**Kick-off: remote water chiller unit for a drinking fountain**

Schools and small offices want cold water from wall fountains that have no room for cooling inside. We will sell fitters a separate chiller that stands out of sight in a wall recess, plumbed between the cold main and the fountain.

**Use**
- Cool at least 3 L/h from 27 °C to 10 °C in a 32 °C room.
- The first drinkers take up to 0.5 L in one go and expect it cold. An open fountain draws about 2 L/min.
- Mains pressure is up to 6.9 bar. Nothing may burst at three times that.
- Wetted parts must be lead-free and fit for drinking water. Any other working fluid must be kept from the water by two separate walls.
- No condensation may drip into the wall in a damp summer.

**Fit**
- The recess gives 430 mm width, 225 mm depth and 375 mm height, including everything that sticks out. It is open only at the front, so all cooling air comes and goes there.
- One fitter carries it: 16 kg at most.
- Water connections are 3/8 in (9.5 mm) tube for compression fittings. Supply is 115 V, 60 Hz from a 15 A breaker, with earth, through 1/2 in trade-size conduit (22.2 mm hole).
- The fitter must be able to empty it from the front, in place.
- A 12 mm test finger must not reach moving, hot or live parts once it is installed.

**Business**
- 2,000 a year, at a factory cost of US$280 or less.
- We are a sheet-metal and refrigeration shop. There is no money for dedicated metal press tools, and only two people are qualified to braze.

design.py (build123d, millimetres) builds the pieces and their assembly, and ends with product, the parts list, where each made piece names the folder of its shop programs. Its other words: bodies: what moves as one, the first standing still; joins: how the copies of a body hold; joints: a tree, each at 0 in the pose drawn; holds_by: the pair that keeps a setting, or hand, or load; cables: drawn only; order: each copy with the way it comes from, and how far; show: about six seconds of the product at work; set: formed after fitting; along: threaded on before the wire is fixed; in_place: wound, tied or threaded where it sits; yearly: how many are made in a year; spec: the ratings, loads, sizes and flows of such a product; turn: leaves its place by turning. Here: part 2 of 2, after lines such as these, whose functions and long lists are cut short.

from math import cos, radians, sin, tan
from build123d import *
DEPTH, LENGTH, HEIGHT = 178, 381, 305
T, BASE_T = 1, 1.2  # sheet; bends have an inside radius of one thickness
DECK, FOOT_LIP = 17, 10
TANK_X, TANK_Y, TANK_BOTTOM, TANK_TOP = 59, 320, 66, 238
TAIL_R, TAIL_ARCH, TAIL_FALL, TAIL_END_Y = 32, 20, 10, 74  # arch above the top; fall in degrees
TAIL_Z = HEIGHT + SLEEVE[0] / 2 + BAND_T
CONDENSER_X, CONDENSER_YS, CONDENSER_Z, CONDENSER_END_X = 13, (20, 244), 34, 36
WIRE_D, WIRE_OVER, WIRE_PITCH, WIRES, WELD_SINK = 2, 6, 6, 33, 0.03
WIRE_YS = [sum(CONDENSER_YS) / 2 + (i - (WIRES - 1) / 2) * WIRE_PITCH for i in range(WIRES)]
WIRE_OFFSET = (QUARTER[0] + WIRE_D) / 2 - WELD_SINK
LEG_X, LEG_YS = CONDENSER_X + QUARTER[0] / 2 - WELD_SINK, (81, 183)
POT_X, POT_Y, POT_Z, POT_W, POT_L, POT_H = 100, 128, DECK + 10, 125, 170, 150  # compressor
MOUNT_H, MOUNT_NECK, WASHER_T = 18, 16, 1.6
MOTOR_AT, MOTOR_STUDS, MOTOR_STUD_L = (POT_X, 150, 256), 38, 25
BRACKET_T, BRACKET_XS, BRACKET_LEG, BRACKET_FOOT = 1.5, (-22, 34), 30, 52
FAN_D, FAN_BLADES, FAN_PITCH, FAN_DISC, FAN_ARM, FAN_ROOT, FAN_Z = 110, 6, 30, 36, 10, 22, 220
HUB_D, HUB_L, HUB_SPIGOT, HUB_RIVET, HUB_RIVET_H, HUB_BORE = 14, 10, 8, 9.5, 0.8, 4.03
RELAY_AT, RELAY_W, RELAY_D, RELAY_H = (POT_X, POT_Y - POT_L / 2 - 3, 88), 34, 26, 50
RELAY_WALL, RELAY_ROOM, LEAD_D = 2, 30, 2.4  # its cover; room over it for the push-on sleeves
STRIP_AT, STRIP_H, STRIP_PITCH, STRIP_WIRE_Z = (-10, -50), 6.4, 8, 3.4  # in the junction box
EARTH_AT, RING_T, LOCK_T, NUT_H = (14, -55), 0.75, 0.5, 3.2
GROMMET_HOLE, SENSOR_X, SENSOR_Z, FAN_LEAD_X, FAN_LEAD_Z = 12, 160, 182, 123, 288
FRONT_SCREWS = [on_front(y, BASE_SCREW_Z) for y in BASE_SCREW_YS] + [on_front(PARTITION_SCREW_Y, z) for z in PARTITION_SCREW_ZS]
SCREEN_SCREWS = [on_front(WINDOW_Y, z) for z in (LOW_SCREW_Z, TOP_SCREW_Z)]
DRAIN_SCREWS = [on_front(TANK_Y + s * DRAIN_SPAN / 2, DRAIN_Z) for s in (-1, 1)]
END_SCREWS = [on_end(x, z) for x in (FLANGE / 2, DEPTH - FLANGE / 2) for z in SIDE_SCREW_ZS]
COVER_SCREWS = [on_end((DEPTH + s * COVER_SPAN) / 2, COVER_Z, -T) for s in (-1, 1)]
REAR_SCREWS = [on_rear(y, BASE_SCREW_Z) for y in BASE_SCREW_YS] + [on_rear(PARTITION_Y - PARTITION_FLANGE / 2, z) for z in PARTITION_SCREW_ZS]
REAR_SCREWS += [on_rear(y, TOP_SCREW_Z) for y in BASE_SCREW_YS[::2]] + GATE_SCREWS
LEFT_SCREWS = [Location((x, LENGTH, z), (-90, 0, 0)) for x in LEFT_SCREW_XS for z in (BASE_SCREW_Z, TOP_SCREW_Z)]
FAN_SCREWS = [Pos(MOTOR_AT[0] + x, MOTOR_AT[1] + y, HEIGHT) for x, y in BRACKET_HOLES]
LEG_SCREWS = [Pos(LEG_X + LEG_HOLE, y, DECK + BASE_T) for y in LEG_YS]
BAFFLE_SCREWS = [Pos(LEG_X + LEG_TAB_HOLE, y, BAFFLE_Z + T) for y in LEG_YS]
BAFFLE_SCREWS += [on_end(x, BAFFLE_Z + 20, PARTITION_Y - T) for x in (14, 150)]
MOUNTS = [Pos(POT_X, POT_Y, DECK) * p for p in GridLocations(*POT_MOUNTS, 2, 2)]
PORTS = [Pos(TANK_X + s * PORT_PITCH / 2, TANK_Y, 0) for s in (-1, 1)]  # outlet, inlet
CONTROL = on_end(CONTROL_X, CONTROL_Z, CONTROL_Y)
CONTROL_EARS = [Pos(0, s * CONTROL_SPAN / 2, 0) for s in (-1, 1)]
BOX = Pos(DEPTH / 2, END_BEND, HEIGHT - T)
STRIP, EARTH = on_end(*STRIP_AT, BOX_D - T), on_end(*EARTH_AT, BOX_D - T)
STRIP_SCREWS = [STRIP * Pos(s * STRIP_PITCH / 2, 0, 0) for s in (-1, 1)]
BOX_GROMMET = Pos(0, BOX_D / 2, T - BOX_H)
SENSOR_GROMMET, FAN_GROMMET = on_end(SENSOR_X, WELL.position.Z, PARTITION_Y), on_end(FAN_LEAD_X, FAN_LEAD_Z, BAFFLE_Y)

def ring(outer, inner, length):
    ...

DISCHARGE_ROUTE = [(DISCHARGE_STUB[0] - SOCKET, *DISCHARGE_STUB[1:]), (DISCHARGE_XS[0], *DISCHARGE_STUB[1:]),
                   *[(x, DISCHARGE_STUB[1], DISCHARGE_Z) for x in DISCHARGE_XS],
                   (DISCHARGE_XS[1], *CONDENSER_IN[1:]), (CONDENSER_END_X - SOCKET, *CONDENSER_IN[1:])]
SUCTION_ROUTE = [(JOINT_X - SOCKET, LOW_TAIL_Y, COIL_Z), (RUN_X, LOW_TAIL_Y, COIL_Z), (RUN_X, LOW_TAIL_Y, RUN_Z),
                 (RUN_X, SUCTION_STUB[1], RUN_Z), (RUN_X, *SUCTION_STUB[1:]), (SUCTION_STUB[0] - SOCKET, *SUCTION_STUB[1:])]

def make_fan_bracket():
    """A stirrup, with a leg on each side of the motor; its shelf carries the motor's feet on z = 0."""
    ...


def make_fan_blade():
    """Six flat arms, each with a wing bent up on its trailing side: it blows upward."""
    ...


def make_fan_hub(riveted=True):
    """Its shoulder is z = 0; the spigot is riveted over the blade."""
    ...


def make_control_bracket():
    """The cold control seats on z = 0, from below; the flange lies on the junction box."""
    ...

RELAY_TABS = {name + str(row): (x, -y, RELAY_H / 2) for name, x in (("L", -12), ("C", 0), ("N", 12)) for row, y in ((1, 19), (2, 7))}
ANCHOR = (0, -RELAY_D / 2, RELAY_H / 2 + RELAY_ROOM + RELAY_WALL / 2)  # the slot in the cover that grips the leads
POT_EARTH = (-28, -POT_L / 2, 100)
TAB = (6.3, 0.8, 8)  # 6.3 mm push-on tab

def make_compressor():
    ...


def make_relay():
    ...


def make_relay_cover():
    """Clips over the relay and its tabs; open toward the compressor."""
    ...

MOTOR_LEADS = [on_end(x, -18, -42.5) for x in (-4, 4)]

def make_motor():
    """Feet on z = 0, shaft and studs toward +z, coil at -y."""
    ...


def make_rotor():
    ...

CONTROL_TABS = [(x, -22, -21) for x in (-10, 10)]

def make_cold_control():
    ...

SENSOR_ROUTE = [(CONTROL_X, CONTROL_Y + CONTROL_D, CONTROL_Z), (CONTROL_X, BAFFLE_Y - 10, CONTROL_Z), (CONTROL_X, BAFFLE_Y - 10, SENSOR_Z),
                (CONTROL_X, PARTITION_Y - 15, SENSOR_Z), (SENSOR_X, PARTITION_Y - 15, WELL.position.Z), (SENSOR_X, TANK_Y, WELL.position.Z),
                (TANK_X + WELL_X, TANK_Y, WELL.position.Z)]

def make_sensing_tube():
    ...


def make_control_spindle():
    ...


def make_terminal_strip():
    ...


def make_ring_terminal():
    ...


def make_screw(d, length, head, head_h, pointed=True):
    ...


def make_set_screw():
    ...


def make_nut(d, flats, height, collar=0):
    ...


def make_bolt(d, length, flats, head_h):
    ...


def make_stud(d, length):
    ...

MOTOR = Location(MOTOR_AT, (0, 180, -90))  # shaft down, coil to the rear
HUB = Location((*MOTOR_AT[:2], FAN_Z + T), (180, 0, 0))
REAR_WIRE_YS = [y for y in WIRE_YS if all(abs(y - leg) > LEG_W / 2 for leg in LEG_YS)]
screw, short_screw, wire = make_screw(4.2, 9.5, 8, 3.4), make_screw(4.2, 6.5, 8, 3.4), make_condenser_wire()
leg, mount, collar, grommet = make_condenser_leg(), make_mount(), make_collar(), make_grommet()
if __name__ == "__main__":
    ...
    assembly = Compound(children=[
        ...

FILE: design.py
        *[Pos(CONDENSER_X - WIRE_OFFSET, y, CONDENSER_Z - WIRE_OVER) * wire for y in WIRE_YS],  # Condenser wire
        *[Pos(CONDENSER_X + WIRE_OFFSET, y, CONDENSER_Z - WIRE_OVER) * wire for y in REAR_WIRE_YS],  # Condenser wire
        *[Pos(LEG_X, y, DECK) * leg for y in LEG_YS],  # Condenser leg

        Pos(POT_X, POT_Y, POT_Z) * make_compressor(),  # Compressor-1
        Pos(RELAY_AT) * make_relay(),  # Start relay-1
        Pos(RELAY_AT) * make_relay_cover(),  # Relay cover-1
        *[p * mount for p in MOUNTS],  # Mount
        *[p * Location((0, 0, -BASE_T), (180, 0, 0)) * make_bolt(6, 30, 10, 4) for p in MOUNTS],  # Mount bolt
        *[p * Pos(0, 0, MOUNT_H) * ring(18, 6.4, WASHER_T) for p in MOUNTS],  # Mount washer
        *[p * Pos(0, 0, MOUNT_H + WASHER_T) * make_nut(6, 10, 5.2, 1.8) for p in MOUNTS],  # Mount nut
        Pos(MOTOR_AT) * make_fan_bracket(),  # Fan bracket-1
        MOTOR * make_motor(),  # Fan motor-1
        MOTOR * make_rotor(),  # Fan rotor-1
        *[MOTOR * Pos(s * MOTOR_STUDS / 2, 0, BRACKET_T) * make_nut(4, 7, NUT_H, 1.8) for s in (-1, 1)],  # Motor nut
        Pos(*MOTOR_AT[:2], FAN_Z) * make_fan_blade(),  # Fan blade-1
        HUB * make_fan_hub(),  # Fan hub-1
        HUB * Location((HUB_D / 2, 0, -HUB_L / 2), (0, 90, 0)) * make_set_screw(),  # Set screw-1
        CONTROL * make_control_bracket(),  # Control bracket-1
        CONTROL * make_cold_control(),  # Cold control-1
        CONTROL * make_control_spindle(),  # Control spindle-1
        Pos(SENSOR_ROUTE[0]) * make_sensing_tube(),  # Sensing tube-1
        *[CONTROL * p * Pos(0, 0, BASE_T) * make_screw(4, 6, 8, 3.1, False) for p in CONTROL_EARS],  # Control screw
        BOX * STRIP * make_terminal_strip(),  # Terminal strip-1
        *[BOX * p * Pos(0, 0, STRIP_H) * make_screw(2.2, 9.5, 4.2, 1.8) for p in STRIP_SCREWS],  # Strip screw
        BOX * EARTH * Pos(0, 0, -T) * make_stud(4, 12),  # Earth stud-1
        BOX * EARTH * make_ring_terminal(),  # Earth terminal-1
        BOX * EARTH * Pos(0, 0, RING_T) * ring(8, 4.3, LOCK_T),  # Lock washer-1
        *[BOX * EARTH * Pos(0, 0, RING_T + LOCK_T + i * NUT_H) * make_nut(4, 7, NUT_H) for i in (0, 1)],  # Earth nut
        *[p * grommet for p in (BOX * BOX_GROMMET, SENSOR_GROMMET, FAN_GROMMET)],  # Grommet
        *[p * screw for p in FRONT_SCREWS],  # Front screw
        *[p * screw for p in REAR_SCREWS],  # Rear screw
        *[p * screw for p in LEFT_SCREWS],  # Left screw
        *[p * screw for p in END_SCREWS],  # End screw
        *[p * screw for p in COVER_SCREWS],  # Cover screw
        *[p * short_screw for p in SCREEN_SCREWS],  # Screen screw
        *[p * screw for p in DRAIN_SCREWS],  # Drain screw
        *[p * screw for p in FAN_SCREWS],  # Bracket screw
        *[p * short_screw for p in LEG_SCREWS],  # Leg screw
        *[p * short_screw for p in BAFFLE_SCREWS],  # Baffle screw
    ])


def made(name, material, finish):
    return {name: {"folder": name.lower().replace(" ", "_"), "material": material, "finish": finish}}


def bought(what, material, finish, grams, **more):
    return {"bought": what, "material": material, "finish": finish, "grams": grams, **more}


def copies(name, count):
    return [f"{name}-{i + 1}" for i in range(count)]


def put(names, way, travel):
    return {"put": [names] if isinstance(names, str) else names, "from": way, "travel": travel}


def lead(colour, *points):
    """A lead through (place, direction) pairs."""
    return {"d": LEAD_D, "finish": colour, "through": [["cabinet", tuple(Vector(p)), way] for p, way in points]}


def at(place, point):
    return (place * Pos(point)).position


UP, DOWN, FRONT, REAR, END, TANK_END = (0, 0, 1), (0, 0, -1), (-1, 0, 0), (1, 0, 0), (0, -1, 0), (0, 1, 0)
GALVANISED = "galvanised steel DX51D"

MOTOR_NAME = "shaded-pole motor 120 V, 15 W, frame 48, stack 16, 3000 rpm anticlockwise from the shaft end, impedance protected, with flying leads 500"
RELAY_NAME = "PTC start relay 115 V, push-on, with tabs L, N and C and a clip-on cover that anchors the leads"
SEALANT_NAME = "polyurethane sealant, free of solvent, from a cartridge"
CONTROL_NAME = "cold control thermostat 7-13 C, 120 V 6 A, with sensing tube 600"
WIRE_COPIES = copies("Condenser wire", WIRES + len(REAR_WIRE_YS))
relay_tab = {name: [(Vector(RELAY_AT) + p + (0, 0, TAB[2]), UP), (Vector(RELAY_AT) + ANCHOR + ((i - 2.5) * (LEAD_D + 0.2), 0, 0), UP)]
             for i, (name, p) in enumerate(RELAY_TABS.items())}
control_tab = [(at(CONTROL, p) - (0, 0, TAB[2]), UP) for p in CONTROL_TABS]
motor_lead = [[((150 + dx, 115, 280), TANK_END), (at(MOTOR * p, (0, 0, 4)), FRONT)] for p, dx in zip(MOTOR_LEADS, (0, 4))]
strip_pole = [(at(BOX * STRIP, (s * STRIP_PITCH, -8, STRIP_WIRE_Z)), UP) for s in (-1, 1)]
fan_entry = [[((FAN_LEAD_X + dx, 46, z), UP) for z in (200, 265)] + [(at(FAN_GROMMET, (dx, 0, 0)), TANK_END)] for dx in (1.5, -1.5)]
box_entry = [(at(BOX * BOX_GROMMET, p), UP) for p in ((-2, -1, 0), (2, -1, 0), (0, 2, 0))]

product = {
    "name": "Remote water chiller",
    "yearly": 2000,
    "pieces": {
        **made("Base", GALVANISED, "zinc steel"),
        **made("Front and top panel", GALVANISED, "zinc steel"),
        **made("Rear and left panel", GALVANISED, "zinc steel"),
        **made("Access panel", GALVANISED, "zinc steel"),
        **made("Partition", GALVANISED, "zinc steel"),
        **made("Baffle", GALVANISED, "zinc steel"),
        **made("Orifice plate", GALVANISED, "zinc steel"),
        **made("Junction box", GALVANISED, "zinc steel"),
        **made("Box cover", GALVANISED, "zinc steel"),
        **made("Fan bracket", GALVANISED, "zinc steel"),
        **made("Control bracket", GALVANISED, "zinc steel"),
        **made("Screen", "steel DC01", "black paint"),
        **made("Drain plate", GALVANISED, "black paint"),
        **made("Label", "PET", "black plastic"),
        **made("Tank shell", "stainless steel 304", "stainless steel"),
        **made("Top head", "stainless steel 304", "stainless steel"),
        **made("Diffuser", "stainless steel 304", "stainless steel"),
        **made("Bottom head", "stainless steel 304", "stainless steel"),
        **made("Collar", "stainless steel 304", "stainless steel"),
        **made("Drain tube", "copper", "copper"),
        **made("Dip tube", "copper", "copper"),
        **made("Inlet tube", "copper", "copper"),
        **made("Sensor well", "copper", "copper"),
        **made("Sleeve", "foam", "black foam"),  # closed-cell rubber foam
        **made("Left insulation", "foam", "white foam"),  # both halves are expanded polystyrene
        **made("Right insulation", "foam", "white foam"),
        **made("Evaporator", "copper", "copper"),
        **made("Reducer", "copper", "copper"),
        **made("Capillary", "copper", "copper"),
        **made("Suction line", "copper", "copper"),
        **made("Discharge line", "copper", "copper"),
        **made("Condenser tube", "mild steel S235", "black paint"),
        **made("Condenser wire", "mild steel S235", "black paint"),
        **made("Condenser leg", "steel DC01", "black paint"),
        **made("Fan blade", "aluminium 5052-H32", "aluminium"),
        "Fan hub": {"folder": "fan_hub", "material": "aluminium 5052-H32", "finish": "aluminium", "set": True},
        "Compressor": bought("hermetic compressor R-134a, 1/20 hp, 115 V 60 Hz 1.7 A, with internal thermal protector", "steel", "black paint", 5200),
        "Start relay": bought(RELAY_NAME, "bakelite", "black plastic", 45),

        "Relay cover": bought(RELAY_NAME, "PBT-GF30 V0", "black plastic", 20),
        "Mount": bought("compressor mounting grommet 22 x 18 with steel sleeve", "rubber", "black rubber", 9),
        "Drier": bought("spun copper filter drier 19 x 80, 1/4 in to capillary", "copper", "copper", 22),
        "Fan motor": bought(MOTOR_NAME, "electrical steel", "grey steel", 342, threads=[
            {"male": True, "d": 4, "pitch": 0.7, "from": [s * MOTOR_STUDS / 2, 0, 0], "to": [s * MOTOR_STUDS / 2, 0, MOTOR_STUD_L]} for s in (-1, 1)]),
        "Fan rotor": bought(MOTOR_NAME, "steel", "steel", 52),
        "Cold control": bought(CONTROL_NAME, "zinc steel", "zinc steel", 70, threads=[
            {"male": False, "d": 4, "pitch": 0.7, "from": at(p, (0, 0, 0)), "to": at(p, (0, 0, -7))} for p in CONTROL_EARS]),
        "Control spindle": bought(CONTROL_NAME, "brass", "brass", 3),
        "Sensing tube": bought(CONTROL_NAME, "copper", "copper", 5, flexible=True),
        "Suction sleeve": bought("closed-cell rubber foam pipe insulation, bore 8, wall 7, slit and self-sealing, 400 long", "foam", "black foam", 7),
        "Drain cap": bought("compression cap for 3/8 in tube, lead-free brass, with nut and ferrule", "brass", "brass", 22),
        "Band": bought("vinyl tape 19 wide, two turns", "PVC", "white plastic", 0.6, flexible=True),
        "Sealant": bought(SEALANT_NAME, "polyurethane resin", "grey plastic", 5),
        "Sensor seal": bought(SEALANT_NAME, "polyurethane resin", "grey plastic", 0.4),
        "Terminal strip": bought("terminal strip, 3 poles, 2.5 mm2, 450 V, 24 A", "pa6", "white plastic", 6.6),
        "Earth terminal": bought("crimp ring terminal M4, bare, 0.5-1.5 mm2", "copper, tinned", "tin", 0.6),
        "Grommet": bought("rubber grommet for a 12 mm hole, 12 x 8, 1 mm panel", "rubber", "black rubber", 0.9, flexible=True),
        "Mount washer": bought("large or penny washer ISO7093 M6, 18 x 1.6, zinc steel", "steel", "zinc steel", 2.8),
        "Lock washer": bought("toothed lock washer DIN 6797 A M4", "spring steel", "zinc steel", 0.14),
        "Mount bolt": {"bought": "ISO4017 M6x30"},
        "Mount nut": {"bought": "ISO7040 M6"},
        "Motor nut": {"bought": "ISO10511 M4"},
        "Earth stud": {"bought": "STUD M4x12"},
        "Earth nut": {"bought": "ISO4032 M4"},
        "Set screw": {"bought": "ISO4026 M4x5"},
        "Control screw": {"bought": "ISO7045 M4x6"},
        "Strip screw": {"bought": "TAPPING 2.2x9.5"},
        "Drain screw": {"bought": "TAPPING 4.2x9.5", "finish": "blackened steel"},
        **{f"{use} screw": {"bought": "TAPPING 4.2x9.5"} for use in ("Front", "Rear", "Left", "End", "Cover", "Bracket")},
        **{f"{use} screw": {"bought": "TAPPING 4.2x6.5"} for use in ("Screen", "Leg", "Baffle")},
    },
    "bodies": {"cabinet": ["Base-1"], "fan": ["Fan rotor-1", "Fan hub-1", "Fan blade-1", "Set screw-1"], "spindle": ["Control spindle-1"]},
    "joins": [
        # TIG on the tank, right through and with argon behind; spot welds on sheet, resistance welds on the condenser
        *[[head, "Tank shell-1", "weld"] for head in ("Top head-1", "Bottom head-1")],
        ["Collar-1", "Bottom head-1", "weld"], ["Collar-2", "Top head-1", "weld"], ["Collar-3", "Top head-1", "weld"],
        ["Diffuser-1", "Top head-1", "weld"],  # only tacked, at its rim
        ["Junction box-1", "Front and top panel-1", "weld"], ["Control bracket-1", "Junction box-1", "weld"],
        *[[name, "Condenser tube-1", "weld"] for name in WIRE_COPIES + copies("Condenser leg", 2)],
        # Silver brazed by torch, with filler free of lead and cadmium, and with nickel in it on stainless
        *[[pipe, collar, "solder"] for pipe, collar in zip(("Drain tube-1", "Dip tube-1", "Inlet tube-1"), copies("Collar", 3))],
        *[[a + "-1", b + "-1", "solder"] for a, b in (
            ("Sensor well", "Bottom head"),
            ("Compressor", "Discharge line"), ("Discharge line", "Condenser tube"), ("Condenser tube", "Drier"),
            ("Drier", "Capillary"), ("Capillary", "Reducer"), ("Reducer", "Evaporator"),
            ("Evaporator", "Suction line"), ("Suction line", "Compressor"))],
        ["Evaporator-1", "Tank shell-1", "solder"], ["Capillary-1", "Suction line-1", "solder"],  # soft soldered, to pass heat
        ["Drain cap-1", "Drain tube-1", "crimp"],  # the nut squeezes a ferrule on the tube, and the blind body unscrews
        *[[f"Band-{i}", f"Sleeve-{i}", "glue"] for i in (1, 2)],
        ["Sensing tube-1", "Sensor well-1", "glue"],  # bedded in thermal mastic, and can be drawn out
        ["Label-1", "Front and top panel-1", "glue"],
        ["Left insulation-1", "Right insulation-1", "glue"],  # taped along the seam
        ["Sealant-1", "Left insulation-1", "glue"], ["Sensor seal-1", "Left insulation-1", "glue"],
        ["Suction sleeve-1", "Suction line-1", "glue"],
        ["Earth stud-1", "Junction box-1", "press"],
        ["Start relay-1", "Compressor-1", "press"],  # sprung sockets on the three pins, and its own clip on the fence
        ["Fan hub-1", "Fan blade-1", "stake"],
        ["Set screw-1", "Fan hub-1", "glue"],  # thread locker
    ],
    "joints": [
        {"name": "fan", "type": "hinge", "on": "cabinet", "moves": "fan", "at": MOTOR_AT, "axis": DOWN},
        {"name": "setting", "type": "hinge", "on": "cabinet", "moves": "spindle", "at": CONTROL.position, "axis": TANK_END,
         "range": [-135, 135], "holds_by": ["Control spindle-1", "Cold control-1"]},
    ],
    # The installer brings line, neutral and earth from a 15 A breaker to the strip and the stud, in a conduit that closes the hole in the top.
    # That breaker is the fuse; each motor has its own protection against stalling. Leads end on tabs in insulated push-on sleeves
    "cables": [
        lead("black rubber", *relay_tab["L1"], box_entry[0], strip_pole[0]),  # line
        lead("white rubber", *relay_tab["N1"], box_entry[1], strip_pole[1]),  # neutral
        lead("black rubber", *relay_tab["L2"], ((118, 32, 175), (1, 0, 1)), control_tab[0]),  # to the cold control
        lead("black rubber", *relay_tab["C1"], ((130, 22, 175), (1, 0, 1)), control_tab[1]),  # switched line, back from it
        lead("black rubber", *relay_tab["C2"], *fan_entry[0], *motor_lead[0]),  # fan
        lead("white rubber", *relay_tab["N2"], *fan_entry[1], *motor_lead[1]),  # fan
        lead("green rubber", (Vector(POT_X, POT_Y, POT_Z) + POT_EARTH, END), ((72, 30, 160), UP), box_entry[2], (at(BOX * EARTH, (0, -10, 1.65)), UP)),  # earth
    ],
    "order": [
        {"group": "bottom", "steps": [{"put": ["Bottom head-1"]}, put("Collar-1", DOWN, 20)]},
        {"group": "top", "steps": [{"put": ["Top head-1"]}, put(["Collar-2", "Collar-3"], UP, 20), put("Diffuser-1", DOWN, 20)]},
        {"group": "exchanger", "steps": [{"put": ["Suction line-1"]}, put("Capillary-1", FRONT, 100)]},
        {"group": "tank", "steps": [
            {"put": ["Tank shell-1"]}, put("@bottom", DOWN, 30), put("@top", UP, 30), put(["Drain tube-1", "Sensor well-1"], DOWN, 20),
            put("Evaporator-1", UP, 180),  # twisted open a little to slide on, then tight
            put("Dip tube-1", UP, 180), put("Inlet tube-1", UP, 40), put("Reducer-1", REAR, 20), put("@exchanger", REAR, 60),
            # All its joints are brazed and tested for leaks before the foam goes on
            {"put": ["Left insulation-1"], "path": [[0, 50, 0], [-200, 0, 0]]}, {"put": ["Right insulation-1"], "path": [[0, -50, 0], [-200, 0, 0]]},
            {"put": ["Sealant-1"], "in_place": "poured"},  # gunned in
            {"put": ["Suction sleeve-1"], "along": "Suction line-1"}]},
        {"group": "condenser", "steps": [
            {"put": ["Condenser tube-1"]}, put(WIRE_COPIES[:WIRES], FRONT, 20), put(WIRE_COPIES[WIRES:] + copies("Condenser leg", 2), REAR, 50)]},
        {"group": "compressor", "steps": [{"put": ["Compressor-1"]}, put(copies("Mount", 4), DOWN, 20)]},
        {"group": "fan", "steps": [{"put": ["Fan blade-1"]}, put("Fan hub-1", UP, 30)]},
        {"group": "fan unit", "steps": [
            {"put": ["Fan bracket-1"]}, put(["Fan motor-1", "Fan rotor-1"], UP, 90), put(copies("Motor nut", 2), DOWN, 45),
            put("@fan", DOWN, 40), put("Set screw-1", REAR, 60)]},
        {"group": "hood", "steps": [
            {"put": ["Front and top panel-1"]}, put("Junction box-1", DOWN, 40), put("Control bracket-1", DOWN, 80),
            put("Earth stud-1", TANK_END, 20), put("Earth terminal-1", END, 60), put("Lock washer-1", END, 60),
            put("Earth nut-1", END, 60), put("Earth nut-2", END, 60),
            put("Terminal strip-1", END, 60), put(copies("Strip screw", 2), END, 60), put("Grommet-1", DOWN, 20),
            put(["Cold control-1", "Control spindle-1"], TANK_END, 40), put(copies("Control screw", 2), END, 30),
            put("Screen-1", REAR, 20), put(copies("Screen screw", 2), FRONT, 20), put("Label-1", UP, 20)]},
        {"put": ["Base-1"]}, put("@condenser", UP, 250), put(copies("Leg screw", 2), UP, 250), put("Drier-1", REAR, 150),
        put("@compressor", UP, 250), put(copies("Mount bolt", 4), DOWN, 40), put(copies("Mount washer", 4), UP, 180), put(copies("Mount nut", 4), UP, 180),
        put("Discharge line-1", REAR, 170), put("Partition-1", UP, 300), put("Baffle-1", UP, 100),
        put(copies("Baffle screw", 4)[:2], UP, 20), put(copies("Baffle screw", 4)[2:], END, 20), put(["Grommet-2", "Grommet-3"], END, 20),
        put("@tank", REAR, 220),  # the last two joints, and the charging tube, lie at the open electrical end
        put(["Start relay-1", "Relay cover-1"], END, 50), put("Drain plate-1", FRONT, 30),
        # Both water tubes still stand straight up; the hood drops over them and swings in over the drain, and then they are bent down by hand
        {"put": ["@hood"], "turn": {"at": (DEPTH - T, 0, HEIGHT), "axis": TANK_END, "angle": 4}, "from": UP, "travel": 360},
        *[{"put": [f"Sleeve-{i}"], "along": pipe} for i, pipe in ((1, "Dip tube-1"), (2, "Inlet tube-1"))], {"put": copies("Band", 2), "in_place": "wound"},
        put(copies("Front screw", 5) + copies("Drain screw", 2) + ["Drain cap-1"], FRONT, 30),
        {"put": ["Sensing tube-1"], "in_place": "threaded"}, {"put": ["Sensor seal-1"], "in_place": "poured"},
        {"put": ["@fan unit"], "path": [[0, 0, -14], [150, 0, 0]]},  # through the open rear, as for service
        put(copies("Bracket screw", 3), UP, 20), put("Orifice plate-1", REAR, 90),
        {"put": ["Rear and left panel-1"], "path": [[9, 0, 0], [0, 30, 0], [200, 0, 0]]},
        put(copies("Rear screw", len(REAR_SCREWS)), REAR, 20), put(copies("Left screw", 4), TANK_END, 20),
        put("Access panel-1", END, 20), put(copies("End screw", 4), END, 20), put("Box cover-1", END, 20), put(copies("Cover screw", 2), END, 20),
    ],
    "show": [{"move": {"setting": 90}, "seconds": 1.5}, {"move": {"fan": 2880}, "seconds": 4.5, "steady": True}],
    "spec": {
        "size": [None, LENGTH, None], "grams": 13800, "volts": 115, "watts": 130,
        "loads": [{"in": "Tank shell-1", "bar": 6.9}],
        "flows": [{"of": "water", "bar": 6.9, "bore": 6, "in": at(PORTS[1], (0, TAIL_END_Y - TANK_Y + 3, TAIL_Z)), "out": at(PORTS[0], (0, TAIL_END_Y - TANK_Y + 3, TAIL_Z))},
                  {"of": "refrigerant R-134a", "bar": 21, "bore": 0.6, "in": DISCHARGE_ROUTE[0], "out": SUCTION_ROUTE[-1]}],
    },
}
